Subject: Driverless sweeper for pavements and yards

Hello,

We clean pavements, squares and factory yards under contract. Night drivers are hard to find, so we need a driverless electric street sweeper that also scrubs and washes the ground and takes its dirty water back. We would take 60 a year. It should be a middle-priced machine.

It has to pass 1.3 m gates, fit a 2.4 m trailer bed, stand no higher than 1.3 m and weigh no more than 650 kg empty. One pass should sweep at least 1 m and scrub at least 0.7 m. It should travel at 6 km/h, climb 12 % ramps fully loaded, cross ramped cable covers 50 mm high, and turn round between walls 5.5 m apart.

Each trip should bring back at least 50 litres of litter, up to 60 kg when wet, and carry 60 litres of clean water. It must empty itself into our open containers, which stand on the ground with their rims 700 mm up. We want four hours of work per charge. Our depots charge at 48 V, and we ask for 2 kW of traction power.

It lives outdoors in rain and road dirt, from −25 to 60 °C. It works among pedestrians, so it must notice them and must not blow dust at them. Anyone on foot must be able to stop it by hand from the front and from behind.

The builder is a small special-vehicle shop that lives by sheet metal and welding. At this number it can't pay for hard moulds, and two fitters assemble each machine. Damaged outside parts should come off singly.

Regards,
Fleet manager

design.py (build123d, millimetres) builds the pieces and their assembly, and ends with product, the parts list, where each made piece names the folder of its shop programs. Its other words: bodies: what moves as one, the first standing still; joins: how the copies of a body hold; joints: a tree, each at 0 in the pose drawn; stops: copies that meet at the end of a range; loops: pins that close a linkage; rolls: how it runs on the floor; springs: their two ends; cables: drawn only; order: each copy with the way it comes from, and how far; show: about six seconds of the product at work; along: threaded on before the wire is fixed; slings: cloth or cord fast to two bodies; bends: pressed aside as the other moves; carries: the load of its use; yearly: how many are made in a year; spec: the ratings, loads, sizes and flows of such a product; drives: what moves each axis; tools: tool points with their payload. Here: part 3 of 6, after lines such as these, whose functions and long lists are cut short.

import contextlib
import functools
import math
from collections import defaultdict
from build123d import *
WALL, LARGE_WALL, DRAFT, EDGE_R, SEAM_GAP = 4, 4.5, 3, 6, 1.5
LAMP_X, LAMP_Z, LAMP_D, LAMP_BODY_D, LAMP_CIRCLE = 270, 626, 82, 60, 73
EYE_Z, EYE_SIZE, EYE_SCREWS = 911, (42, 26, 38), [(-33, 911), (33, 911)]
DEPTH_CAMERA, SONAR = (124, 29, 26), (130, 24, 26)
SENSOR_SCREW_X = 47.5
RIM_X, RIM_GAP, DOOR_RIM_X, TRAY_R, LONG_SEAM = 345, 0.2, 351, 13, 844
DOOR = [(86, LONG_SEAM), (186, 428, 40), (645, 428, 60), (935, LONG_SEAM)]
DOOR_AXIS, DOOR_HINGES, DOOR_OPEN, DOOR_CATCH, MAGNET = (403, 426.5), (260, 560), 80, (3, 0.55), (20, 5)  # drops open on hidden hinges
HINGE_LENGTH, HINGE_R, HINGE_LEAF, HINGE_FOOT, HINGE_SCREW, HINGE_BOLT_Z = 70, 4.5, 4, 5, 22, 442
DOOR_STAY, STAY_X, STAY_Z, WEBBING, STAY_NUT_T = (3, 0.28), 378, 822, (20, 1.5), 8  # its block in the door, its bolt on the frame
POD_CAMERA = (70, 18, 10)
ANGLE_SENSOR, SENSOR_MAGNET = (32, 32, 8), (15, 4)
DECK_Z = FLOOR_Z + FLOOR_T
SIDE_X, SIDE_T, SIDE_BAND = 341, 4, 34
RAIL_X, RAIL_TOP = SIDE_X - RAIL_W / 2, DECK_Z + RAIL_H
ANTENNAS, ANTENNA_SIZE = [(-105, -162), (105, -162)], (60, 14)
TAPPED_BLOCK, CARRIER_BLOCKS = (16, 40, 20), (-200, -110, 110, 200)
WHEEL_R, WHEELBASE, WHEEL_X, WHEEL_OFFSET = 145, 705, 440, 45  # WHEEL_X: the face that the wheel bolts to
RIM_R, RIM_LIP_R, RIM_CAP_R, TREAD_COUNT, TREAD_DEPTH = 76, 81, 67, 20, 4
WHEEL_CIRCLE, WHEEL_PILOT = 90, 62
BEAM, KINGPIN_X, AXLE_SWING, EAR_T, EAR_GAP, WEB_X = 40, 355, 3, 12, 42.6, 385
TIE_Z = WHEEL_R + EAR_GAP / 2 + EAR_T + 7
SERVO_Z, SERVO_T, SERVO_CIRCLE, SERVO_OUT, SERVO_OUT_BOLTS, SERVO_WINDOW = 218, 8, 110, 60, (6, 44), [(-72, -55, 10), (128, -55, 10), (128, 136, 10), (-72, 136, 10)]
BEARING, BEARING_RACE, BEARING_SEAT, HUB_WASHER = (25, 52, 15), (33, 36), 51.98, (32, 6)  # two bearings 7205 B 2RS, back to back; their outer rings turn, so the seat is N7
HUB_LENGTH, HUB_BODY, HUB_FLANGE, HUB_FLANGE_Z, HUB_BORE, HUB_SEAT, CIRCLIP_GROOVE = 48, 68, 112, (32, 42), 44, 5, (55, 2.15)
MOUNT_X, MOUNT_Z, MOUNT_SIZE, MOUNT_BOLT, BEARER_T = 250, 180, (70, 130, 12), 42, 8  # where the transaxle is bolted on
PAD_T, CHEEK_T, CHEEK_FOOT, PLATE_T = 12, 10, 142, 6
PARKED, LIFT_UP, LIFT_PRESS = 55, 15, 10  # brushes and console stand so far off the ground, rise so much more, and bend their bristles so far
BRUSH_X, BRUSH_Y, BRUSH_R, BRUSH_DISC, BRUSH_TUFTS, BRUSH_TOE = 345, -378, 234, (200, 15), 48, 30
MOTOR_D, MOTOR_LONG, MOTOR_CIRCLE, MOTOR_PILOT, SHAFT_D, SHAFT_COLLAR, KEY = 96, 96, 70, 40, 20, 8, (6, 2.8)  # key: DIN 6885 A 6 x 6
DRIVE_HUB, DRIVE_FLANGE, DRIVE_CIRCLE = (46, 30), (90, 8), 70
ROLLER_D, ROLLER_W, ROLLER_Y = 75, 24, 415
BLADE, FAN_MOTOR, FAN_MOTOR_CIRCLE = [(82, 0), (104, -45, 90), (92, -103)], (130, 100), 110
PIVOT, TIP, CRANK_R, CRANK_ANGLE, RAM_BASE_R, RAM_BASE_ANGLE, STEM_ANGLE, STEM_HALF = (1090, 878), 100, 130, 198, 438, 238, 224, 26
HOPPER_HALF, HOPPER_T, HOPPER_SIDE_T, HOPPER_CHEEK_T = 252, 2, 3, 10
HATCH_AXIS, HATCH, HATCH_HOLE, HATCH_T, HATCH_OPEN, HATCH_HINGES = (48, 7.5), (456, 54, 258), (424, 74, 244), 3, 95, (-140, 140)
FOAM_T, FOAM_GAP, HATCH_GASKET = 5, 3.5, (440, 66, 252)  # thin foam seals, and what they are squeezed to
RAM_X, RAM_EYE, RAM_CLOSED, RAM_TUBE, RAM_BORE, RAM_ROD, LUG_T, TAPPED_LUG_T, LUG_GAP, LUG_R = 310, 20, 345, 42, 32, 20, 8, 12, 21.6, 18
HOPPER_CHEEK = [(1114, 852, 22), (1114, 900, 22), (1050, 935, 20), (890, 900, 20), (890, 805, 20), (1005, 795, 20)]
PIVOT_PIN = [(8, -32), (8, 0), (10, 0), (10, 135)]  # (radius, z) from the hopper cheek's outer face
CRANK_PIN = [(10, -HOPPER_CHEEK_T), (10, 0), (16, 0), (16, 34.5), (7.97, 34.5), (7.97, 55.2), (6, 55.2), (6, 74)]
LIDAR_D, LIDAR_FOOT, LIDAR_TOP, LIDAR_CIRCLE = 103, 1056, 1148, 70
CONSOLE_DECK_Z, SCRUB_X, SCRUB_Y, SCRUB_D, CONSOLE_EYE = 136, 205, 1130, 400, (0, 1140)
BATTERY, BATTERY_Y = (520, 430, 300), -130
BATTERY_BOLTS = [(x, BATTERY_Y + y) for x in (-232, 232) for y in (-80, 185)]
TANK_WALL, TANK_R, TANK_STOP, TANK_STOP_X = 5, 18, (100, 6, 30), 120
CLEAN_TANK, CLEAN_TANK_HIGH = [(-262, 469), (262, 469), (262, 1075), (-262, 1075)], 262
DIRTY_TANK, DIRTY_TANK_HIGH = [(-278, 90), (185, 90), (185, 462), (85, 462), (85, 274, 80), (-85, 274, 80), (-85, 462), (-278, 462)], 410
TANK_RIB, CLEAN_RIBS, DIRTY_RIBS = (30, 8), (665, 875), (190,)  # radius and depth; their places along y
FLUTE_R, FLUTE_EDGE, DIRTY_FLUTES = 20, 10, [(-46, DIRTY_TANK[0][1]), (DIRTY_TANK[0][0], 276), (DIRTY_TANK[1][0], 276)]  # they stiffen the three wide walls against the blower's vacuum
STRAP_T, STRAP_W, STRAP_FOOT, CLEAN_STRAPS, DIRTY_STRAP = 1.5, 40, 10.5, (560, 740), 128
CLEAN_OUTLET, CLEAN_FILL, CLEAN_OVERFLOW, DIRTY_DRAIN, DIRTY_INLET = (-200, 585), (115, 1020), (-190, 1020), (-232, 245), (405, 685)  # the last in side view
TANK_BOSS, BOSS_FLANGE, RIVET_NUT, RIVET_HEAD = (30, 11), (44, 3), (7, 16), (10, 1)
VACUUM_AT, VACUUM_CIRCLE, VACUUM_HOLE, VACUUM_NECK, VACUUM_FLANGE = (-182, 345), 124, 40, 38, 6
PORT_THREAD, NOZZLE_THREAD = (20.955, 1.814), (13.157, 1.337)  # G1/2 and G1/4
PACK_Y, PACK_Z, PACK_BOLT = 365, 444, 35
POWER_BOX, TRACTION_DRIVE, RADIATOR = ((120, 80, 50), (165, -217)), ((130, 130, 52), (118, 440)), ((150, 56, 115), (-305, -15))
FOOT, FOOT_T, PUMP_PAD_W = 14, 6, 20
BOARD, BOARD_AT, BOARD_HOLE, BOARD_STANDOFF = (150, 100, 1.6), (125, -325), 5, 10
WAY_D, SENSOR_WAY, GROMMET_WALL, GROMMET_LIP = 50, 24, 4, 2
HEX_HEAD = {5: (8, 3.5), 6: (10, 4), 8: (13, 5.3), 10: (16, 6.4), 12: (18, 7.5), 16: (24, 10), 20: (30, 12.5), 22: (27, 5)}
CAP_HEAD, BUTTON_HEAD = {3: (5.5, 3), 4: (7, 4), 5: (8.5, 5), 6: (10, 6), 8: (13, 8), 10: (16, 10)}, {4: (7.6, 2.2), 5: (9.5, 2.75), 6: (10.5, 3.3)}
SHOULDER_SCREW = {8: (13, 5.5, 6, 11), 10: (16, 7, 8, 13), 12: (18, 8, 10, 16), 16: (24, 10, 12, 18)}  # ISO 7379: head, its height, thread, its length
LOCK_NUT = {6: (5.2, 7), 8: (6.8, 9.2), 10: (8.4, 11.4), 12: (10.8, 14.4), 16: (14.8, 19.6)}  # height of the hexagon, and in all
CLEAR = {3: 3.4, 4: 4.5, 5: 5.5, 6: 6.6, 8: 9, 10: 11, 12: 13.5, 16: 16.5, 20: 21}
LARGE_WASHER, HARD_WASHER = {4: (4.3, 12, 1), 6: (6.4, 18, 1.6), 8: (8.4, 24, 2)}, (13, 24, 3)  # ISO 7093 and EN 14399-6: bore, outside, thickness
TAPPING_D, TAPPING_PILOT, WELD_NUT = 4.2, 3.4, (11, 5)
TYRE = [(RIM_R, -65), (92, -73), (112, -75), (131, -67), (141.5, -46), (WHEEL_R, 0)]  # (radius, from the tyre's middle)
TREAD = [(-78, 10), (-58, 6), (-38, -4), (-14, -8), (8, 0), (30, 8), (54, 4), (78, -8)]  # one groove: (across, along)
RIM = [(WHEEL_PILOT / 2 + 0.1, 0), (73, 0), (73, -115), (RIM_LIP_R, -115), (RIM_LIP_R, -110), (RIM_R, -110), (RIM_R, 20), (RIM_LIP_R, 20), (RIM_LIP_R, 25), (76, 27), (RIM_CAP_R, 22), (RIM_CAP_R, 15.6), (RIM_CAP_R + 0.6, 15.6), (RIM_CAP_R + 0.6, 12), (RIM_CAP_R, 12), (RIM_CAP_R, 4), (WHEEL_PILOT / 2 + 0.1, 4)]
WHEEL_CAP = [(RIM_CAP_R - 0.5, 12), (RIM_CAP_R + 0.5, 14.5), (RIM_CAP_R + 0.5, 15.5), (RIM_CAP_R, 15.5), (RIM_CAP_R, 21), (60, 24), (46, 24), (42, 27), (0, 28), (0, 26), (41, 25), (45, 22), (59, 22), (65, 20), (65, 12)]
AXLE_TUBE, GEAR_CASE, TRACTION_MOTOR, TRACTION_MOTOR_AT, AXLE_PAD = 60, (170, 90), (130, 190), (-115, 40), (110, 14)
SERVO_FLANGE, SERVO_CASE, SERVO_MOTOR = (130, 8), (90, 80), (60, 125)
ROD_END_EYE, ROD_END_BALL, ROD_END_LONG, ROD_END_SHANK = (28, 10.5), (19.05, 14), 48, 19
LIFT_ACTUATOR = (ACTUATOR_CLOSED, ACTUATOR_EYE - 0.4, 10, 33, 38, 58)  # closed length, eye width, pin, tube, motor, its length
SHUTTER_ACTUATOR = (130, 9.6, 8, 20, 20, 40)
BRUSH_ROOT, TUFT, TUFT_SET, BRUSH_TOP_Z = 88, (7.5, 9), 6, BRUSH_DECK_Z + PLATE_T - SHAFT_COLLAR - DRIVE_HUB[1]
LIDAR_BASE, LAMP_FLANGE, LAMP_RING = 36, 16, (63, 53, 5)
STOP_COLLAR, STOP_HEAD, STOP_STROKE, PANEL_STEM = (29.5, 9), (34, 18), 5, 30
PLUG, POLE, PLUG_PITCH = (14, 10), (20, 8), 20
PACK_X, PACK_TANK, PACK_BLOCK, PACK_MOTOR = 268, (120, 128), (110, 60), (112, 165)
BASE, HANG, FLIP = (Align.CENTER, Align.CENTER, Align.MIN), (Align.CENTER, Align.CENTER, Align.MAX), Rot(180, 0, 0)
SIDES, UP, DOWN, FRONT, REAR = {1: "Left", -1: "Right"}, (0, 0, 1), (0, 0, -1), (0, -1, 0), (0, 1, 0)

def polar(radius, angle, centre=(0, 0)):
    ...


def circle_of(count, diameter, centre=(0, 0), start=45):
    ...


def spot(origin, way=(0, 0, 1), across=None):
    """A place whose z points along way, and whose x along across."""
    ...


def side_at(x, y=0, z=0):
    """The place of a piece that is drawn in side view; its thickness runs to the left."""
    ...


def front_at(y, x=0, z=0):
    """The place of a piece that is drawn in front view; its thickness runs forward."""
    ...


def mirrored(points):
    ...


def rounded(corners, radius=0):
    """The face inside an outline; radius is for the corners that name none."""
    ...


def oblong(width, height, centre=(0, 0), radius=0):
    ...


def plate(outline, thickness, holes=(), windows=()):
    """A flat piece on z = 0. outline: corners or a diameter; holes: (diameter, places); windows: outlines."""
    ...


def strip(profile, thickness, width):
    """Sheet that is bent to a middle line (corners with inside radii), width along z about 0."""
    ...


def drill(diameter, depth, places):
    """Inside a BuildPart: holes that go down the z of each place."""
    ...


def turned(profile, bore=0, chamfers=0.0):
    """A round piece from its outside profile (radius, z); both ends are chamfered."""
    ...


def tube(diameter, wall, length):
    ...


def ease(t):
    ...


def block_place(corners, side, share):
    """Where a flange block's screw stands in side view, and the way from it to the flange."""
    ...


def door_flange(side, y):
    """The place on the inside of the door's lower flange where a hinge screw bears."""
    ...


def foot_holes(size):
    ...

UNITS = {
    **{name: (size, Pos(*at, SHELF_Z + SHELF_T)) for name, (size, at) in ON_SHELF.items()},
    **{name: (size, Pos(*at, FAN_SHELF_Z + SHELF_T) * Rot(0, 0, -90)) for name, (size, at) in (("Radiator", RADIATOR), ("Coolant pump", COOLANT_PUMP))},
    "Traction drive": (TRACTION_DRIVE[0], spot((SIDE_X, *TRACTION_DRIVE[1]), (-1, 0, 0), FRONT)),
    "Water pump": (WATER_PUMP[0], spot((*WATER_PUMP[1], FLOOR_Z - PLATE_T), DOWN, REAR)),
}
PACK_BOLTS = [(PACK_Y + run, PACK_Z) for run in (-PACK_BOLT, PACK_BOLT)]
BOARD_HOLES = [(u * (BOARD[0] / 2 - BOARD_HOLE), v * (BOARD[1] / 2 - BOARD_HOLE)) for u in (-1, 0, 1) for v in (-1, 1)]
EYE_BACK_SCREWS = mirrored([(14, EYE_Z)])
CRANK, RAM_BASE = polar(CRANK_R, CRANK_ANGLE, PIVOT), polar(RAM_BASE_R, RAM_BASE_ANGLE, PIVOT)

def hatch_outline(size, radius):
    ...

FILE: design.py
def make_hopper_cheek():
    return plate(HOPPER_CHEEK, HOPPER_CHEEK_T, [(CLEAR[16], [PIVOT]), (2 * CRANK_PIN[0][0] + 0.2, [CRANK])])


def make_crank_pin():
    return turned(CRANK_PIN, chamfers=1)


PIVOT_BAR_HOLE = side_at(PIVOT_PIN[-1][0], 0, PIVOT_PIN[-1][1] - 14)  # for a bar that holds the pin while its nut is tightened


def make_pivot_pin():
    with BuildPart() as part:
        add(turned(PIVOT_PIN, chamfers=1))
        drill(6, 2 * PIVOT_PIN[-1][0], [PIVOT_BAR_HOLE])
    return part.part


def make_hatch():
    return plate(hatch_outline(HATCH, 20), HATCH_T)


def make_hatch_gasket():
    return plate(hatch_outline(HATCH_GASKET, 23), FOAM_T, windows=[hatch_outline(HATCH_HOLE, 15)])


# ---------------------------------------------------------------- tanks and board


def tank_form(outline, high, ribs, depth, flutes=()):
    """A tank as a full body, drafted both ways from its waist; hollow ribs stiffen its top and bottom, upright flutes its walls."""
    radius, deep = TANK_RIB
    with BuildPart() as part:
        with BuildSketch(Plane.XY.offset(high / 2)) as waist:
            add(rounded(outline, TANK_R + 10))
            offset(amount=-depth - 0.01)
        for way in (UP, DOWN):
            extrude(waist.sketch, amount=high / 2 - depth, dir=way, taper=1)
        fillet(part.faces().filter_by(Axis.Z).edges(), TANK_R - depth)
        with Locations(*(side_at(0, y, z) for y in ribs for z in (deep - radius, high - deep + radius))):
            Cylinder(radius + depth, 2 * SIDE_X, mode=Mode.SUBTRACT)
        for at in flutes:
            with Locations(*(spot((*at, high / 2), way, REAR) for way in (UP, DOWN))):
                Cone(FLUTE_R + depth, FLUTE_R + depth + tank_lean(DECK_Z, high), high / 2, align=BASE, mode=Mode.SUBTRACT)
            fillet(part.edges(Select.NEW).filter_by(lambda e: e.bounding_box().size.Z > 1 or abs(e.center().Z - high / 2) > 1), FLUTE_EDGE - depth)
    return part.part


def tank_lean(z, high):
    return abs(z - DECK_Z - high / 2) * math.tan(math.radians(1))


CLEAN_PORT_SPOTS = [Pos(*CLEAN_OUTLET, DECK_Z) * FLIP, *(Pos(*p, DECK_Z + CLEAN_TANK_HIGH) for p in (CLEAN_FILL, CLEAN_OVERFLOW))]
DIRTY_PORT_SPOTS = [Pos(*DIRTY_DRAIN, DECK_Z) * FLIP, spot((DIRTY_TANK[1][0] - tank_lean(DIRTY_INLET[1], DIRTY_TANK_HIGH), *DIRTY_INLET), (1, 0, math.tan(math.radians(1))), REAR)]
VACUUM_SCREWS = circle_of(3, VACUUM_CIRCLE, VACUUM_AT, 90)


def tank(outline, high, ribs, ports, flutes=()):
    with BuildPart() as part:
        add(tank_form(outline, high, ribs, 0, flutes))
        add(tank_form(outline, high, ribs, TANK_WALL, flutes), mode=Mode.SUBTRACT)
        drill(TANK_BOSS[0], TANK_WALL + 2, [Pos(0, 0, -DECK_Z) * place * Pos(0, 0, 1) for place in ports])
    return part.part


def make_clean_tank():
    return tank(CLEAN_TANK, CLEAN_TANK_HIGH, CLEAN_RIBS, CLEAN_PORT_SPOTS)


def make_dirty_tank():
    with BuildPart() as part:
        add(tank(DIRTY_TANK, DIRTY_TANK_HIGH, DIRTY_RIBS, DIRTY_PORT_SPOTS, DIRTY_FLUTES))
        drill(VACUUM_HOLE, TANK_WALL, [(*VACUUM_AT, DIRTY_TANK_HIGH)])
        drill(RIVET_NUT[0], TANK_WALL, [(*p, DIRTY_TANK_HIGH) for p in VACUUM_SCREWS])
    return part.part


def make_blower_gasket():
    return plate(VACUUM_HOLE + 30, FOAM_T, [(VACUUM_NECK, [(0, 0)])])


def strap_profile(outline, high, feet):
    """Over a tank and down to two feet (x of the screw, z of the seat)."""
    (x0, z0), (x1, z1), half = *feet, STRAP_T / 2
    right, left, top = outline[0][0] - half, outline[1][0] + half, DECK_Z + high + half
    return [(x0 - 7, z0 + half), (right, z0 + half, 2), (right, top, 6), (left, top, 6), (left, z1 + half, 2), (x1 + 7, z1 + half)]


CLEAN_FEET = [(side * (CLEAN_TANK[1][0] + STRAP_FOOT), DECK_Z + TAPPED_BLOCK[2]) for side in (-1, 1)]
DIRTY_FEET = [(DIRTY_TANK[0][0] - STRAP_FOOT, RAIL_TOP + TAPPED_BLOCK[2]), (DIRTY_TANK[1][0] + STRAP_FOOT, DECK_Z + TAPPED_BLOCK[2])]
CLEAN_STRAP, DIRTY_STRAP_PROFILE = strap_profile(CLEAN_TANK, CLEAN_TANK_HIGH, CLEAN_FEET), strap_profile(DIRTY_TANK, DIRTY_TANK_HIGH, DIRTY_FEET)


def strap(profile, feet):
    with BuildPart() as part:
        add(strip(profile, STRAP_T, STRAP_W))
        drill(CLEAR[6], STRAP_T, [spot((x, z + STRAP_T, 0), REAR) for x, z in feet])
    return part.part


def make_clean_tank_strap():
    return strap(CLEAN_STRAP, CLEAN_FEET)


def make_dirty_tank_strap():
    return strap(DIRTY_STRAP_PROFILE, DIRTY_FEET)


def make_controller_board():
    return plate(oblong(*BOARD[:2], radius=3), BOARD[2], [(3.2, BOARD_HOLES)])


# ---------------------------------------------------------------- bought: fasteners and bearings


def hexagon(across_flats, high, z=0):
    with BuildSketch(Plane.XY.offset(z)) as outline:
        RegularPolygon(across_flats / 2, 6, major_radius=False)
    return Solid.extrude(outline.sketch.face(), (0, 0, high))


def make_bolt(d, length):
    with BuildPart() as part:
        Cylinder(d / 2, length, align=HANG)
        add(hexagon(*HEX_HEAD[d]))
    return part.part


def make_cap_screw(d, length):
    head, high = CAP_HEAD[d]
    with BuildPart() as part:
        Cylinder(d / 2, length, align=HANG)
        Cylinder(head / 2, high, align=BASE)
        add(hexagon(0.8 * d, high, high / 2), mode=Mode.SUBTRACT)
    return part.part


def make_button_screw(d, length):
    head, high = BUTTON_HEAD[d]
    with BuildPart() as part:
        Cone(head / 2, head / 3, high, align=BASE)
        Cylinder(d / 2, length, align=HANG)
        add(hexagon(0.6 * d, high, high / 3), mode=Mode.SUBTRACT)
    return part.part


def make_tapping_screw(length):
    with BuildPart() as part:
        Cylinder(TAPPING_D / 2, length, align=HANG)
        Cone(4, 3, 3.1, align=BASE)
    return part.part


def make_shoulder_screw(d, length):
    head, high, thread, reach = SHOULDER_SCREW[d]
    with BuildPart() as part:
        add(turned([(thread / 2, -reach), (thread / 2, 0), (d / 2, 0), (d / 2, length), (head / 2, length), (head / 2, length + high)], chamfers=0.7))
        add(hexagon(d / 2, high, length + 0.4 * high), mode=Mode.SUBTRACT)
    return part.part


def make_lock_nut(d):
    across, (body, high) = HEX_HEAD[d][0], LOCK_NUT[d]
    with BuildPart() as part:
        add(hexagon(across, body))
        with Locations((0, 0, body)):
            Cone(0.47 * across, 0.4 * across, high - body, align=BASE)
        drill(d, high, [(0, 0, high)])
    return part.part


def make_thin_nut(d):
    across, high = HEX_HEAD[d][0], 5 if d == 22 else d / 2
    with BuildPart() as part:
        add(hexagon(across, high))
        drill(d, high, [(0, 0, high)])
    return part.part


def make_washer(bore, outside, thick):
    return tube(outside, (outside - bore) / 2, thick)


def make_weld_nut():
    with BuildPart() as part:
        add(hexagon(*WELD_NUT))
        drill(6, WELD_NUT[1], [(0, 0, WELD_NUT[1])])
    return part.part


RIVET_THREAD = (5, 13)  # from and to, under the head


def make_rivet_nut():
    # setting it raises a bulge behind the wall
    (body, long), (head, high) = RIVET_NUT, RIVET_HEAD
    with BuildPart() as part:
        add(turned([(body / 2, -long), (body / 2, 0), (head / 2, 0), (head / 2, high)]))
        drill(5, high + RIVET_THREAD[1] + 1.5, [(0, 0, high)])
        drill(5.4, high + RIVET_THREAD[0], [(0, 0, high)])
    return part.part


STANDOFF_FLATS, STANDOFF_STUD = {3: 5.5, 4: 7, 6: 10, 8: 13}, {3: 6, 4: 6, 6: 8}


def make_standoff(d, length, stud=True):
    with BuildPart() as part:
        add(hexagon(STANDOFF_FLATS[d], length))
        Cylinder(d / 2, STANDOFF_STUD[d], align=HANG) if stud else drill(d, 3 * d, [FLIP])
        drill(d, min(3 * d, length - 3), [(0, 0, length)])
    return part.part


def make_bush(bore, outside, length, flange, thick):
    # sold oversize for an H7 bore, and drawn as pressed in; the joint shuts its flange in
    return turned([(outside / 2 - 0.4, thick - length), (outside / 2, thick - length + 0.8), (outside / 2, 0), (flange / 2, 0), (flange / 2, thick)], bore + 0.08)


def bearing_race(gap):
    """Where the rings meet: the outer ring's shoulder lies at z = 0, and the inner ring's at the far side."""
    (low, high), wide = BEARING_RACE, BEARING[2]
    return [(low / 2 + gap, 0), (low / 2 + gap, wide / 2 - gap), (high / 2 + gap, wide / 2 - gap), (high / 2 + gap, wide)]


def make_bearing_inner_ring():
    return turned(bearing_race(0), BEARING[0])


def make_bearing_outer_ring():
    return revolved([*bearing_race(0.05), (BEARING[1] / 2, BEARING[2]), (BEARING[1] / 2, 0)])


def make_circlip():
    outer = CIRCLIP_GROOVE[0] / 2
    with BuildPart() as part:
        with BuildSketch():
            Circle(outer)
            with Locations((0, 0.6)):
                Circle(outer - 5.3, mode=Mode.SUBTRACT)
            Rectangle(7.6, outer, align=(Align.CENTER, Align.MAX), mode=Mode.SUBTRACT)
            with Locations((-6.3, 3.8 - outer), (6.3, 3.8 - outer)):
                Circle(1.25, mode=Mode.SUBTRACT)
        extrude(amount=2)
    return part.part


def make_buffer(diameter, high, tapped=0):
    with BuildPart() as part:
        add(turned([(4, -20), (4, 0), (diameter / 2, 0), (diameter / 2, high)], chamfers=1))
        if tapped:
            drill(8, tapped, [(0, 0, high)])
    return part.part


def make_grommet(hole, panel, reach):
    lip = hole / 2 + reach
    return turned([(lip, -GROMMET_LIP), (lip, 0), (hole / 2, 0), (hole / 2, panel), (lip, panel), (lip, panel + GROMMET_LIP)], hole - 2 * GROMMET_WALL, 1)


def make_magnet():
    return plate(*MAGNET)


def make_sensor_magnet():
    return plate(*SENSOR_MAGNET)


def make_rod_end():
    with BuildPart() as part:
        Cylinder(ROD_END_EYE[0] / 2, ROD_END_EYE[1])
        fillet(part.edges().filter_by(GeomType.CIRCLE), 2)
        with Locations(spot((11, 0, 0), (1, 0, 0))):
            Cylinder(5, ROD_END_LONG - 11, align=BASE)
        Sphere(ROD_END_BALL[0] / 2 + 0.03, mode=Mode.SUBTRACT)
    return part.part


def make_rod_end_ball():
    with BuildPart() as part:
        Sphere(ROD_END_BALL[0] / 2)
        Box(30, 30, ROD_END_BALL[1], mode=Mode.INTERSECT)
        Cylinder(5.01, 30, mode=Mode.SUBTRACT)
    return part.part


# ---------------------------------------------------------------- bought: wheels and brushes


def tyre_form(depth):
    half = [(r - depth * ease((r - 112) / 19), z - math.copysign(depth, z) * (z != 0) * ease((r - 92) / 39)) for r, z in TYRE]
    with BuildPart() as part:
        with BuildSketch(Plane.XZ.shift_origin((0, 0, -WHEEL_OFFSET))):
            with BuildLine():
                crown = Spline(*half, *((r, -z) for r, z in half[-2::-1]))
                Line(crown @ 0, crown @ 1)
            make_face()
        revolve(axis=Axis.Z)
    return part.part


def make_tyre():
    with BuildPart() as groove:
        with BuildSketch(Plane((120, 0, -WHEEL_OFFSET), x_dir=UP, z_dir=(1, 0, 0))):
            with BuildLine():
                sides = [Spline(*((u, v + w) for u, v in TREAD)) for w in (-1.6, 1.6)]
                for end in (0, 1):
                    Line(sides[0] @ end, sides[1] @ end)
            make_face()
        extrude(amount=40, dir=(1, 0, 0))
        add(tyre_form(TREAD_DEPTH), mode=Mode.SUBTRACT)
    with BuildPart() as part:
        add(tyre_form(0))
        with PolarLocations(0, TREAD_COUNT, start_angle=9):
            add(groove.part, mode=Mode.SUBTRACT)
    return part.part


def revolved(section):
    with BuildPart() as part:
        with BuildSketch(Plane.XZ):
            Polygon(*section, align=None)
        revolve(axis=Axis.Z)
    return part.part


def make_rim():
    with BuildPart() as part:
        add(revolved(RIM))
        drill(CLEAR[10], 4, [(*p, 4) for p in circle_of(4, WHEEL_CIRCLE)])
    return part.part


def make_wheel_cap():
    return revolved(WHEEL_CAP)


def make_inlet_roller():
    with BuildPart() as part:
        add(turned([(10, -3), (10, 0), (ROLLER_D / 2, 0), (ROLLER_D / 2, ROLLER_W), (10, ROLLER_W), (10, ROLLER_W + 2.7)], 12.1))
        fillet([e for e in part.edges().filter_by(GeomType.CIRCLE) if e.radius > 30], 5)
    return part.part


def brush_disc(diameter):
    high = BRUSH_DISC[1]
    with BuildPart() as part:
        add(turned([(diameter / 2 - 1, -high), (diameter / 2, 2 - high), (diameter / 2 - 1, -8), (diameter / 2 - 8, -4), (DRIVE_FLANGE[0] / 2 + 10, 0)], 40))
        drill(CLEAR[6], high, [(*p, 0) for p in circle_of(4, DRIVE_CIRCLE)])
    return part.part


def tuft_ring(below, tight=0):
    """The ring that binds the tufts, and that is pressed into a groove under the disc."""
    return Pos(0, 0, -BRUSH_DISC[1] - below) * tube(2 * BRUSH_ROOT + TUFT[1] + tight, TUFT[1] + 2 + tight / 2, TUFT_SET + below)


def make_brush_disc():
    with BuildPart() as part:
        add(brush_disc(BRUSH_DISC[0]))
        add(tuft_ring(0), mode=Mode.SUBTRACT)
        drill(12, 5, [(*p, 0) for p in circle_of(6, 156, start=0)])
    return part.part

def make_brush_bristles():
    """A ring of tufts that fan out and down from under the disc, each parted at its tip."""
    top, drop, run = -BRUSH_DISC[1], BRUSH_TOP_Z - PARKED - BRUSH_DISC[1], BRUSH_R - BRUSH_ROOT - TUFT[1] / 2 / math.sin(math.atan2(BRUSH_TOP_Z - PARKED - BRUSH_DISC[1], BRUSH_R - BRUSH_ROOT))
    long, tip = math.hypot(drop, run) + 10, math.pi * BRUSH_R / BRUSH_TUFTS
    with BuildPart() as tuft:
        with BuildSketch(Plane((BRUSH_ROOT, 0, top), x_dir=(run, 0, -drop), z_dir=(drop, 0, run))):
            Polygon((-8, TUFT[0] / 2), (-8, -TUFT[0] / 2), (long, -tip), (long, 1), (0.72 * long, 1.5), (long, 2.2), (long, tip), align=None)
        extrude(amount=TUFT[1] / 2, both=True)
        with Locations((0, 0, top - 0.5)):
            Box(600, 600, drop - 0.5, align=HANG, mode=Mode.INTERSECT)
    with BuildPart() as part:
        add(tuft_ring(2, 0.06))
        with PolarLocations(0, BRUSH_TUFTS):
            add(tuft.part)
    return part.part


SCRUB_TOP_Z = CONSOLE_DECK_Z + PLATE_T - SHAFT_COLLAR - DRIVE_HUB[1]


def make_scrub_brush():
    with BuildPart() as part:
        add(brush_disc(SCRUB_D - 20))
        add(revolved([(105, -BRUSH_DISC[1]), (SCRUB_D / 2 - 16, -BRUSH_DISC[1]), (SCRUB_D / 2, PARKED - SCRUB_TOP_Z), (105, PARKED - SCRUB_TOP_Z)]))
    return part.part


# ---------------------------------------------------------------- bought: drives


def plugs(places, size=PLUG):
    """Inside a BuildPart: a socket that stands out at each place."""
    with Locations(*places):
        Cylinder(size[0] / 2, 2 * size[1])


def motor_socket(diameter, long):
    return spot((0, diameter / 2 - 2, 0.3 * long), REAR)


def motor_case(diameter, long, circle):
    """Its mounting face is z = 0, the shaft points down, the socket is at +y."""
    with BuildPart() as part:
        add(turned([(MOTOR_PILOT / 2, -3), (MOTOR_PILOT / 2, 0), (diameter / 2, 0), (diameter / 2, 0.4 * long), (diameter / 2 - 4, 0.4 * long), (diameter / 2 - 4, long)], chamfers=1))
        plugs([motor_socket(diameter, long)])
        drill(30.1, 33, [(0, 0, 30)])
        drill(6, 14, [Pos(*p, 0) * FLIP for p in circle_of(4, circle)])
    return part.part


def make_brush_motor():
    return motor_case(MOTOR_D, MOTOR_LONG, MOTOR_CIRCLE)


def make_turbine_motor():
    return motor_case(*FAN_MOTOR, FAN_MOTOR_CIRCLE)


SHAFT_END = -SHAFT_COLLAR - DRIVE_HUB[1] + 0.5


def make_motor_shaft():
    with BuildPart() as part:
        add(turned([(SHAFT_D / 2 - 0.01, SHAFT_END), (SHAFT_D / 2 - 0.01, -SHAFT_COLLAR), (15, -SHAFT_COLLAR), (15, 29.9)], chamfers=0.8))
        with Locations((SHAFT_D / 2 + KEY[1] - 0.3, 0, SHAFT_END + 2)):
            Box(KEY[0], KEY[0] - 0.12, 25, align=(Align.MAX, Align.CENTER, Align.MIN))
        drill(8, 20, [Pos(0, 0, SHAFT_END) * FLIP])
    return part.part


AXLE_PAD_Z = MOUNT_Z - WHEEL_R
AXLE_BOLTS = mirrored([(MOUNT_X, -MOUNT_BOLT), (MOUNT_X, MOUNT_BOLT)])
AXLE_END = WHEEL_X - 12
TRANSAXLE_PLUGS = [spot((x, TRACTION_MOTOR_AT[0] - TRACTION_MOTOR[0] / 2, TRACTION_MOTOR_AT[1]), FRONT) for x in (70, 95)]


def make_transaxle():
    with BuildPart() as part:
        with Locations(side_at(0)):
            Cylinder(AXLE_TUBE / 2, 2 * AXLE_END)
            Cylinder(GEAR_CASE[0] / 2, GEAR_CASE[1])
        with Locations(side_at(0, *TRACTION_MOTOR_AT)):
            Cylinder(TRACTION_MOTOR[0] / 2 + 5, GEAR_CASE[1])
        with Locations(side_at(-60, *TRACTION_MOTOR_AT)):
            Cylinder(TRACTION_MOTOR[0] / 2, TRACTION_MOTOR[1], align=BASE)
        with Locations(*((side * MOUNT_X, 0, AXLE_PAD_Z) for side in SIDES)):
            Box(MOUNT_SIZE[0], *AXLE_PAD, align=HANG)
        plugs(TRANSAXLE_PLUGS)
        drill(CLEAR[12], AXLE_PAD[1], [(*p, AXLE_PAD_Z) for p in AXLE_BOLTS])
        drill(35.1, 80, [spot((side * AXLE_END, 0, 0), (side, 0, 0)) for side in SIDES])
    return part.part


def make_transaxle_flange():
    with BuildPart() as part:
        add(turned([(17.5, -91.9), (17.5, -10), (HUB_FLANGE / 2, -10), (HUB_FLANGE / 2, 0), (WHEEL_PILOT / 2, 0), (WHEEL_PILOT / 2, 6)], chamfers=1))
        drill(10, 10, [(*p, 0) for p in circle_of(4, WHEEL_CIRCLE)])
    return part.part


SERVO_DROP = SERVO_Z + SERVO_T - TIE_Z - ROD_END_BALL[1] / 2 - EAR_T
SERVO_MOTOR_AT = Rot(0, 0, -45) * side_at(0, 0, 50)
SOCKETS = {"Brush motor": motor_socket(MOTOR_D, MOTOR_LONG), "Turbine motor": motor_socket(*FAN_MOTOR), "Steering servo": SERVO_MOTOR_AT * Pos(0, 0, SERVO_MOTOR[1]), "Suction motor": spot((0, -38, 65), FRONT)}


def make_steering_servo():
    with BuildPart() as part:
        add(turned([(SERVO_FLANGE[0] / 2, 0), (SERVO_FLANGE[0] / 2, SERVO_FLANGE[1]), (SERVO_CASE[0] / 2, SERVO_FLANGE[1]), (SERVO_CASE[0] / 2, SERVO_CASE[1])], chamfers=1))
        with Locations(SERVO_MOTOR_AT):
            Box(SERVO_MOTOR[0], SERVO_MOTOR[0] - 2, SERVO_MOTOR[1], align=BASE)
        plugs([SOCKETS["Steering servo"]])
        drill(SERVO_OUT + 0.1, 30, [FLIP])
        drill(CLEAR[8], SERVO_FLANGE[1], [(*p, SERVO_FLANGE[1]) for p in circle_of(4, SERVO_CIRCLE, start=0)])
    return part.part


def make_servo_output():
    with BuildPart() as part:
        add(turned([(SERVO_OUT / 2, -SERVO_DROP), (SERVO_OUT / 2, 29.9)], chamfers=1))
        drill(6, 16, [Pos(*p, -SERVO_DROP) * FLIP for p in circle_of(*SERVO_OUT_BOLTS, start=0)])
    return part.part


def eye(width, pin, z, neck):
    """Inside a BuildPart: an eye across y at height z, and its neck."""
    with Locations(spot((0, 0, z), REAR, (1, 0, 0))):
        Cylinder(pin, width)
        with Locations((0, -neck / 2, 0)):
            Box(1.6 * pin, abs(neck), width)
        Cylinder(pin / 2 + 0.1, width, mode=Mode.SUBTRACT)


def actuator_case(closed, width, pin, barrel, motor, motor_long):
    """Its rear pin lies along y, the rod points up z, the motor lies at -x."""
    with BuildPart() as part:
        with BuildSketch(Plane.XY.offset(18)):
            with Locations((-motor / 2, 0)):
                SlotCenterToCenter(motor, motor + 2)
        extrude(amount=0.8 * motor)
        with Locations((0, 0, 20)):
            Cylinder(barrel / 2, closed - 20 - 2.5 * pin, align=BASE)
        with Locations((-motor, 0, 18 + 0.8 * motor)):
            Cylinder(motor / 2 - 0.5, motor_long, align=BASE)
        drill(width - 0.5, closed, [(0, 0, closed + 30)])
        eye(width, pin, 0, 19)
    return part.part


def actuator_rod(closed, width, pin, *_):
    with BuildPart() as part:
        with Locations((0, 0, 30.5)):
            Cylinder(width / 2 - 0.3, closed - 30.5 - pin, align=BASE)
        eye(width, pin, closed, -1.2 * pin)
    return part.part


def make_lift_actuator():
    return actuator_case(*LIFT_ACTUATOR)


def make_lift_actuator_rod():
    return actuator_rod(*LIFT_ACTUATOR)


def make_shutter_actuator():
    return actuator_case(*SHUTTER_ACTUATOR)


def make_shutter_actuator_rod():
    return actuator_rod(*SHUTTER_ACTUATOR)


RAM_PORTS = (38, 260)


def make_ram_barrel():
    front = RAM_CLOSED - 32
    with BuildPart() as part:
        add(turned([(RAM_TUBE / 2, 20), (RAM_TUBE / 2, front)], chamfers=2))
        plugs([side_at(RAM_TUBE / 2, 0, z) for z in RAM_PORTS], (21, 10))
        drill(RAM_BORE, 226, [(0, 0, 260)])
        drill(RAM_ROD + 0.1, 60, [(0, 0, front)])
        eye(RAM_EYE, 16, 0, 21)
    return part.part


def make_ram_rod():
    with BuildPart() as part:
        add(turned([(RAM_BORE / 2 - 0.05, 34), (RAM_BORE / 2 - 0.05, 60), (RAM_ROD / 2, 60), (RAM_ROD / 2, RAM_CLOSED - 18)]))
        eye(RAM_EYE, 16, RAM_CLOSED, -20)
    return part.part


PACK_BASE = RAIL_TOP + 7
PACK_PORTS = [spot((x, PACK_BLOCK[0] / 2, PACK_BASE + PACK_TANK[1] + z), REAR) for x in (20, 44) for z in (15, 45)]
PACK_PLUGS = [Pos(x, 0, PACK_BASE + PACK_TANK[1] + PACK_BLOCK[1] + PACK_MOTOR[1]) for x in (-25, 0, 25)]


def make_power_pack():
    (tank_d, tank_high), (block, block_high), (motor_d, motor_high) = PACK_TANK, PACK_BLOCK, PACK_MOTOR
    top = PACK_BASE + tank_high + block_high
    with BuildPart() as part:
        add(turned([(tank_d / 2, PACK_BASE), (tank_d / 2, top - block_high), (motor_d / 2 - 10, top - block_high), (motor_d / 2 - 10, top), (motor_d / 2, top), (motor_d / 2, top + motor_high)], chamfers=5))
        with Locations((0, 0, top)):
            Box(block, block, block_high, align=HANG)
        with Locations((SIDE_X - PACK_X, 0, PACK_Z - 15)):
            Box(22, 2 * PACK_BOLT + 24, top - PACK_Z + 15, align=(Align.MAX, Align.CENTER, Align.MIN))
        plugs([*PACK_PORTS, *PACK_PLUGS])
        drill(8, 16, [side_at(SIDE_X - PACK_X, y - PACK_Y, z) for y, z in PACK_BOLTS])
    return part.part


def make_suction_motor():
    """It stands on three feet, which set the squeeze of its gasket; its float cage reaches into the tank."""
    feet, foot = circle_of(3, VACUUM_CIRCLE, start=90), FOAM_GAP - RIVET_HEAD[1]
    with BuildPart() as part:
        add(turned([(VACUUM_NECK / 2, -60), (VACUUM_NECK / 2, 0), (VACUUM_CIRCLE / 2 + 8, 0), (VACUUM_CIRCLE / 2 + 8, VACUUM_FLANGE), (55, VACUUM_FLANGE), (55, 45), (38, 45), (38, 82)], chamfers=1))
        with Locations(*feet):
            Cylinder(6, foot, align=HANG)
        plugs([SOCKETS["Suction motor"]])
        drill(CLEAR[5], VACUUM_FLANGE + foot, [(*p, VACUUM_FLANGE) for p in feet])
        drill(30, 86, [Pos(0, 0, -60) * FLIP])
    return part.part


# ---------------------------------------------------------------- bought: electrics, sensors and fittings

UNIT_PLUGS = {"Computer": (13, 9), "Router": (2, 2), "Converter": (5, 4), "Turbine drive": (2, 2), "Power box": (23, 6), "Traction drive": (5, 3), "Radiator": (3, 3), "Coolant pump": (3, 3), "Water pump": (7, 7)}  # in all, and in a row


def plug_spots(name):
    """The sockets on a unit's top, in rows."""
    (_, wide, high), (count, row) = UNITS[name][0], UNIT_PLUGS[name]
    return [Pos(PLUG_PITCH * (k % row - (row - 1) / 2), 10 - wide / 2 + PLUG_PITCH * (k // row), high) for k in range(count)]


def unit(name, ribs=0):
    long, wide, high = size = UNITS[name][0]
    with BuildPart() as part:
        with BuildSketch():
            RectangleRounded(long, wide, 5)
        extrude(amount=high)
        chamfer(part.faces().sort_by(Axis.Z)[-1].edges(), 2)
        for k in range(ribs):
            with Locations((0, wide / 2 - 8 - 7 * k, high)):
                Box(long - 14, 4, 12, mode=Mode.SUBTRACT)
        add(plate(oblong(long + 2 * FOOT, wide, radius=4), FOOT_T, [(CLEAR[4], foot_holes(size))]))
        plugs(plug_spots(name))
    return part.part


def make_computer():
    return unit("Computer", 10)


def make_router():
    return unit("Router")


def make_converter():
    return unit("Converter", 4)


def make_turbine_drive():
    return unit("Turbine drive", 6)


def make_power_box():
    return unit("Power box")


def make_traction_drive():
    return unit("Traction drive", 12)


def make_radiator():
    long, wide, high = RADIATOR[0]
    with BuildPart() as part:
        add(unit("Radiator"))
        with BuildSketch(Plane.XZ.offset(wide / 2)):
            with Locations((0, high / 2 + 2)):
                with GridLocations(8, 1, 16, 1):
                    Rectangle(4, high - 30)
        extrude(amount=-wide, mode=Mode.SUBTRACT)
    return part.part


def pump(name):
    long, wide, high = UNITS[name][0]
    with BuildPart() as part:
        add(unit(name))
        with Locations((0, wide / 2, high)):
            Box(long + 2, wide, 2 * high - 2 * FOOT_T - 2, mode=Mode.SUBTRACT)
        with Locations(side_at(0, 0, high / 2)):
            Cylinder(min(wide, high) / 2 - 1, long - 6)
    return part.part


def make_coolant_pump():
    return pump("Coolant pump")


def make_water_pump():
    return pump("Water pump")


BATTERY_POLES = [(x, 45 - BATTERY[1] / 2, BATTERY[2]) for x in (120, 160, 200)]  # plus, minus, data


def make_battery():
    with BuildPart() as part:
        Box(*BATTERY, align=BASE)
        fillet(part.edges().filter_by(Axis.Z), 14)
        chamfer(part.faces().sort_by(Axis.Z)[-1].edges(), 4)
        plugs(BATTERY_POLES, POLE)
        drill(8, 16, [Pos(x, y - BATTERY_Y, 0) * FLIP for x, y in BATTERY_BOLTS])
    return part.part


def make_lidar_base():
    with BuildPart() as part:
        add(turned([(LIDAR_D / 2, 0), (LIDAR_D / 2, LIDAR_BASE)], chamfers=0.6))
        with Locations((0, 0, 8)):
            with PolarLocations(LIDAR_D / 2, 9, start_angle=150, angular_range=66):
                Box(8, 2.6, LIDAR_BASE - 14, align=BASE, mode=Mode.SUBTRACT)
        drill(5, 10, [Pos(*p, 0) * FLIP for p in circle_of(3, LIDAR_CIRCLE)])
    return part.part


def make_lidar_window():
    with BuildPart() as part:
        with Locations((0, 0, LIDAR_BASE)):
            Cylinder(LIDAR_D / 2 - 0.5, LIDAR_TOP - LIDAR_FOOT - LIDAR_BASE, align=BASE)
        fillet(part.edges().sort_by(Axis.Z)[-1], 4)
    return part.part


def sensor(size, radius, lenses, screws):
    """Its back is z = 0; lenses: (x, diameter)."""
    wide, high, deep = size
    with BuildPart() as part:
        add(plate(oblong(wide, high, radius=radius), deep))
        fillet(part.faces().sort_by(Axis.Z)[-1].edges(), 2)
        for x, diameter in lenses:
            drill(diameter, 2, [(x, 0, deep)])
        if screws:
            drill(4, 8, [Pos(side * screws, 0, 0) * FLIP for side in SIDES])
    return part.part


CAMERA_GLASS, CAMERA_LENSES = oblong(DEPTH_CAMERA[0] - 10, DEPTH_CAMERA[1] - 10, radius=9), (-46, -10, 10, 46)


def make_depth_camera():
    with BuildPart() as part:
        add(sensor(DEPTH_CAMERA, 12, (), SENSOR_SCREW_X))
        add(Pos(0, 0, DEPTH_CAMERA[2] - 2) * plate(CAMERA_GLASS, 2), mode=Mode.SUBTRACT)
    return part.part


def make_depth_camera_glass():
    with BuildPart() as part:
        add(Pos(0, 0, DEPTH_CAMERA[2] - 2) * plate(CAMERA_GLASS, 2))
        drill(12, 1, [(x, 0, DEPTH_CAMERA[2]) for x in CAMERA_LENSES])
    return part.part


def make_sonar():
    return sensor(SONAR, 8, [(x, 16) for x in (-42, 0, 42)], SENSOR_SCREW_X)


def make_front_camera():
    return sensor(EYE_SIZE, 4, [(0, 14)], EYE_BACK_SCREWS[0][0])


def make_pod_camera():
    return sensor(POD_CAMERA, 3, [(x, 9) for x in (-22, 22)], 0)


def make_angle_sensor():
    return sensor(ANGLE_SENSOR, 3, (), 0)


LAMP_BACK = 36


def make_headlight():
    with BuildPart() as part:
        add(turned([(LAMP_BODY_D / 2, -LAMP_BACK), (LAMP_BODY_D / 2, 0), (LAMP_D / 2, 0), (LAMP_D / 2, LAMP_FLANGE)], chamfers=2))
        for diameter, depth in ((10, LAMP_FLANGE - 5), (CLEAR[5], LAMP_FLANGE)):
            drill(diameter, depth, [(*p, LAMP_FLANGE) for p in circle_of(3, LAMP_CIRCLE, start=90)])
    return part.part


def make_headlight_ring():
    outside, bore, high = LAMP_RING
    with BuildPart() as part:
        add(Pos(0, 0, LAMP_FLANGE) * tube(outside, (outside - bore) / 2, high))
        fillet(part.edges().group_by(Axis.Z)[-1], 2)
    return part.part


def make_headlight_lens():
    with BuildPart() as part:
        with Locations((0, 0, LAMP_FLANGE - 28)):
            Sphere(math.hypot(28, LAMP_RING[1] / 2 - 0.1))
        split(bisect_by=Plane.XY.offset(LAMP_FLANGE))
    return part.part


def panel_unit(diameter, high):
    """On an M22 stem."""
    return turned([(11, -PANEL_STEM), (11, 0), (diameter / 2, 0), (diameter / 2, high)], chamfers=2)


def make_tail_lamp():
    return panel_unit(70, 12)


def make_rear_camera():
    with BuildPart() as part:
        add(panel_unit(36, 16))
        drill(14, 2, [(0, 0, 16)])
    return part.part


def make_charging_socket():
    with BuildPart() as part:
        add(panel_unit(50, 18))
        drill(6, 14, [(*p, 18) for p in circle_of(3, 20)])
    return part.part


def make_key_switch():
    with BuildPart() as part:
        add(panel_unit(30, 14))
        with Locations((0, 0, 14)):
            Box(2.5, 9, 8, align=HANG, mode=Mode.SUBTRACT)
    return part.part


def make_water_inlet():
    with BuildPart() as part:
        add(panel_unit(32, 18))
        drill(14, 16, [(0, 0, 18)])
    return part.part


STOP_NECK = 16


def make_stop_switch():
    with BuildPart() as part:
        add(turned([(11, -PANEL_STEM), (11, 0), (STOP_COLLAR[0] / 2, 0), (STOP_COLLAR[0] / 2, STOP_COLLAR[1]), (12, STOP_COLLAR[1] + 2), (12, STOP_NECK)], chamfers=1))
        drill(12.2, 26, [(0, 0, STOP_NECK)])
    return part.part


def make_stop_button():
    foot = STOP_NECK + STOP_STROKE
    with BuildPart() as part:
        add(turned([(6, 0), (6, foot), (STOP_HEAD[0] / 2, foot), (STOP_HEAD[0] / 2 - 1, foot + STOP_HEAD[1])]))
        fillet(part.edges().sort_by(Axis.Z)[-1], 3)
    return part.part


def make_antenna():
    return turned([(6, -12), (6, 0), (ANTENNA_SIZE[0] / 2, 0), (ANTENNA_SIZE[0] / 2 - 4, ANTENNA_SIZE[1])], chamfers=2)


NOZZLE_TOP, ELBOW_AXIS, ELBOW_TAIL = 28, 14, 40


def make_nozzle():
    with BuildPart() as part:
        add(turned([(3, -18), (NOZZLE_THREAD[0] / 2, -12), (NOZZLE_THREAD[0] / 2, 0), (4, 0), (4, NOZZLE_TOP)]))
        add(hexagon(17, 10))
        drill(3, 50, [(0, 0, NOZZLE_TOP)])
    return part.part


def elbow(tail, bore):
    with BuildPart() as part:
        Cylinder(PORT_THREAD[0] / 2, 12, align=HANG)
        Box(24, 24, ELBOW_AXIS + 12, align=BASE)
        with Locations(side_at(0, 0, ELBOW_AXIS)):
            Cylinder(tail / 2, ELBOW_TAIL, align=BASE)
            Cylinder(bore / 2, ELBOW_TAIL, align=BASE, mode=Mode.SUBTRACT)
        drill(15, 40, [(0, 0, ELBOW_AXIS + 8)])
    return part.part


def make_hose_elbow():
    return elbow(19, 15)


def make_tube_elbow():
    return elbow(20, 10)


def make_tank_boss():
    (body, long), (flange, thick) = TANK_BOSS, BOSS_FLANGE
    return turned([(body / 2, -long), (body / 2, 0), (flange / 2, 0), (flange / 2, thick)], PORT_THREAD[0])


def make_drain_valve():
    """Shut: its wing stands across the bore, and its ball fills it."""
    with BuildPart() as part:
        add(turned([(PORT_THREAD[0] / 2, -12), (PORT_THREAD[0] / 2, 0), (13, 0), (13, 52)], chamfers=1))
        with Locations((12, 0, 30)):
            Box(8, 24, 6, align=(Align.MIN, Align.CENTER, Align.CENTER))
        drill(15, 32, [Pos(0, 0, -12) * FLIP])
        drill(15, 12, [(0, 0, 52)])
    return part.part


# ---------------------------------------------------------------- bought: hinges and the doors' stays

HINGE_MIDDLE, HINGE_PIN = 24, 4


def fixed_leaf(outline):
    with BuildPart() as part:
        with BuildSketch():
            Circle(HINGE_R)
            Rectangle(HINGE_R, HINGE_R + 1, align=(Align.MAX, Align.MAX))
        extrude(amount=HINGE_LENGTH / 2, both=True)
        Box(30, 30, HINGE_MIDDLE + 0.4, mode=Mode.SUBTRACT)
        add(Pos(0, 0, -HINGE_LENGTH / 2) * plate(outline, HINGE_LENGTH))
        Cylinder(HINGE_PIN / 2, HINGE_LENGTH)
    return part.part


def moving_leaf(outline, lug):
    """outline: four corners, the first and last toward the knuckle."""
    with BuildPart() as part:
        with BuildSketch():
            Circle(HINGE_R)
            add([rounded([(0, 0), *lug]), rounded([(0, 0), outline[0], outline[-1]])])
        extrude(amount=HINGE_MIDDLE / 2, both=True)
        add(Pos(0, 0, -HINGE_LENGTH / 2) * plate(outline, HINGE_LENGTH))
        Cylinder(HINGE_PIN / 2 + 0.04, HINGE_LENGTH, mode=Mode.SUBTRACT)
    return part.part


def door_hinge_place(side, y):
    return spot((side * DOOR_AXIS[0], y, DOOR_AXIS[1]), (0, -side, 0), (side, 0, 0))


HINGE_ROOT = RIM_X - DOOR_AXIS[0]
HINGE_BOLT_SPOTS = [spot((HINGE_ROOT, HINGE_BOLT_Z - DOOR_AXIS[1], w * HINGE_SCREW), (-1, 0, 0)) for w in (-1, 1)]
HINGE_SCREW_SPOTS = [door_hinge_place(1, 0).inverse() * door_flange(1, w * HINGE_SCREW) * Pos(0, 0, -WALL) for w in (-1, 1)]


def make_door_hinge_frame_leaf():
    with BuildPart() as part:
        add(fixed_leaf([(0, -7.2), (0, -4.7), (HINGE_ROOT + HINGE_FOOT, -4.7), (HINGE_ROOT + HINGE_FOOT, 24), (HINGE_ROOT, 24), (HINGE_ROOT, -7.2)]))
        drill(5, HINGE_FOOT, HINGE_BOLT_SPOTS)
    return part.part


def make_door_hinge_door_leaf():
    under_door = lambda x, drop: (x, DOOR[1][1] + SEAM_GAP / 2 - DOOR_AXIS[1] + (DOOR_AXIS[0] + x - DOOR_RIM_X) * math.tan(math.radians(DRAFT)) - drop)
    with BuildPart() as part:
        add(moving_leaf([under_door(-5, 0), under_door(-32, 0), under_door(-32, HINGE_LEAF), under_door(-5, HINGE_LEAF)], [polar(6, DOOR_OPEN - 85), polar(6, DOOR_OPEN - 55)]))
        drill(4, HINGE_LEAF + 1, [place * Pos(0, 0, 0.5) for place in HINGE_SCREW_SPOTS])
    return part.part


STAY_END = (STAY_X, block_place(DOOR, *DOOR_STAY)[0][1] - (STAY_X - DOOR_RIM_X) * math.tan(math.radians(DRAFT)))


def make_door_stay():
    """Webbing that hangs in a loop, and is taut when the door stands open."""
    (wide, thick), arm = WEBBING, Vector(STAY_END) - Vector(DOOR_AXIS)
    taut = math.dist((RIM_X, STAY_Z), polar(arm.length, math.degrees(math.atan2(arm.Y, arm.X)) - DOOR_OPEN, DOOR_AXIS))
    near, far = RIM_X + thick / 2, STAY_X - thick / 2
    low, bend = (STAY_Z + STAY_END[1] + far - near - taut) / 2 - 5, (far - near - thick) / 2 - 1
    with BuildPart() as part:
        add(strip([(near, STAY_Z + 9), (near, low, bend), (far, low, bend), (far, STAY_END[1] + 9)], thick, wide))
        drill(CLEAR[6], thick, [side_at(RIM_X + thick, STAY_Z), side_at(STAY_X, STAY_END[1])])
    return part.part


def make_door_stay_nut():
    """Its heel stands on the side frame, and the rest of it clamps the webbing."""
    wide, thick = WEBBING
    with BuildPart() as part:
        add(plate(oblong(wide + 4, wide, (2, 0), 2), STAY_NUT_T, [(6, [(0, 0)])]))
        Box(wide, wide, thick, align=BASE, mode=Mode.SUBTRACT)
    return part.part


def make_hatch_hinge_roof_leaf():
    low = -HATCH_AXIS[1]
    return fixed_leaf([(0, low), (0, -HINGE_R - 0.2), (-34, -HINGE_R - 0.2), (-34, low)])


def make_hatch_hinge_hatch_leaf():
    low, meets = FOAM_GAP + HATCH_T - HATCH_AXIS[1], 180 + math.degrees(math.asin((HINGE_R + 0.2) / 8)) - HATCH_OPEN
    return moving_leaf([(5, low), (36, low), (36, low + HINGE_LEAF), (5, low + HINGE_LEAF)], [polar(8, meets - 40), polar(8, meets)])


# ---------------------------------------------------------------- the layout, in the order of assembly

PLACES, BODIES, JOINS, STEPS, CARRIER_BODY = defaultdict(list), defaultdict(list), [], [[]], ["frame"]
JOINTS, LOOPS, DRIVES, STOPS, SPRINGS, SLINGS = [], [], [], [], [], []
X_AXIS, HERE = (1, 0, 0), Location()


def numbers(vector):
    return [round(v, 4) for v in vector]


def way_in(way, travel):
    """way: where a piece comes from, or a list of moves from its place outward."""
    return {"path": [numbers(move) for move in way]} if isinstance(way, list) else {"from": numbers(way), "travel": travel}


def new_copy(name, place, on=None, **joins):
    PLACES[name].append(place)
    copy = f"{name}-{len(PLACES[name])}"
    BODIES[on or CARRIER_BODY[-1]].append(copy)
    JOINS.extend([copy, other, kind] for kind, others in joins.items() for other in ([others] if isinstance(others, str) else others))
    return copy


def put(name, place, way=None, travel=1200, on=None, **joins):
    """One step of assembly; the joins are named by kind, such as weld=[copies]."""
    copy = new_copy(name, place, on, **joins)
    STEPS[-1].append({"put": [copy], **(way_in(way, travel) if way else {})})
    return copy


def put_unit(parts, way=None, travel=1200):
    """The parts of a bought unit, each (name, place, body), go in as one."""
    copies = [new_copy(*part) for part in parts]
    STEPS[-1].append({"put": copies, **(way_in(way, travel) if way else {})})
    return copies


def fit(name, places, travel, then=(), **joins):
    """Screws, nuts and bushes come in along their own axes; then: the further moves that lead out of a closed room."""
    return [put(name, place, [Plane(place).z_dir * travel, *then] if then else Plane(place).z_dir, travel, **joins) for place in places]


def screw(kind, d, length, places, then=(), travel=None):
    """Machine screws carry a nylon patch to DIN 267-28, against shaking."""
    return fit(f"{kind} M{d}x{length}, lock patch", places, travel or length + 2, then)


def washered(length, places, kind="Button screw", d=6, then=(), travel=None):
    """Screws on large washers, which spread their load over plastic or webbing."""
    fit(f"Large washer M{d}", places, travel or 10, then)
    screw(kind, d, length, [place * Pos(0, 0, LARGE_WASHER[d][2]) for place in places], then, travel)


def tapping(length, places):
    return fit(f"Tapping screw {TAPPING_D}x{length}", places, length + 2)


def pin(d, length, place, then=()):
    return fit(f"Shoulder screw {d}x{length}, lock patch", [place], length + SHOULDER_SCREW[d][3] + 14 * bool(then) + 2, then)[0]


def lock_nut(d, places, then=()):
    return fit(f"Lock nut M{d}", places, 2 * d, then)


@contextlib.contextmanager
def body(name):
    CARRIER_BODY.append(name)
    yield name
    CARRIER_BODY.pop()


@contextlib.contextmanager
def group(name, way=None, travel=1200):
    """What is put inside is built aside, and then goes in as one."""
    STEPS.append([])
    yield
    steps = STEPS.pop()
    STEPS[-1] += [{"group": name, "steps": steps}, {"put": ["@" + name], **(way_in(way, travel) if way else {})}]


def joint(name, kind, on, at, axis, moves=None, **more):
    JOINTS.append({"name": name, "type": kind, "on": on, "moves": moves or name, "at": numbers(at), "axis": numbers(axis), **more})


def loop(first, second, at, axis=X_AXIS, **more):
    LOOPS.append({"between": [first, second], "at": numbers(at), "axis": numbers(axis), **more})


def drive(name, by, rated, peak, speed, brake=False, shared=None):
    DRIVES.append({"joint": name, "by": list(by), "rated": rated, "peak": peak, "speed": speed, "brake": brake, **({"with": shared} if shared else {})})


def slab(side, x, thickness, y=0, z=0):
    """The place of a side-view plate whose inner face is x from the middle."""
    return side_at(x if side > 0 else -x - thickness, y, z)


def lying(side, z, thickness, x=0):
    """The place of a plan-view plate; on the right it is turned over."""
    return Pos(x, 0, z) if side > 0 else Location((-x, 0, z + thickness), (0, 180, 0))


def standing(side, y, thickness):
    """The place of a front-view plate whose rear face is at y; on the right it is turned round."""
    return front_at(y) if side > 0 else spot((0, y - thickness, 0), REAR, (-1, 0, 0))


def sideways(side, x, y, z):
    """A place x from the middle whose axis points outward."""
    return spot((side * x, y, z), (side, 0, 0), REAR)


def out(side):
    return side, 0, 0
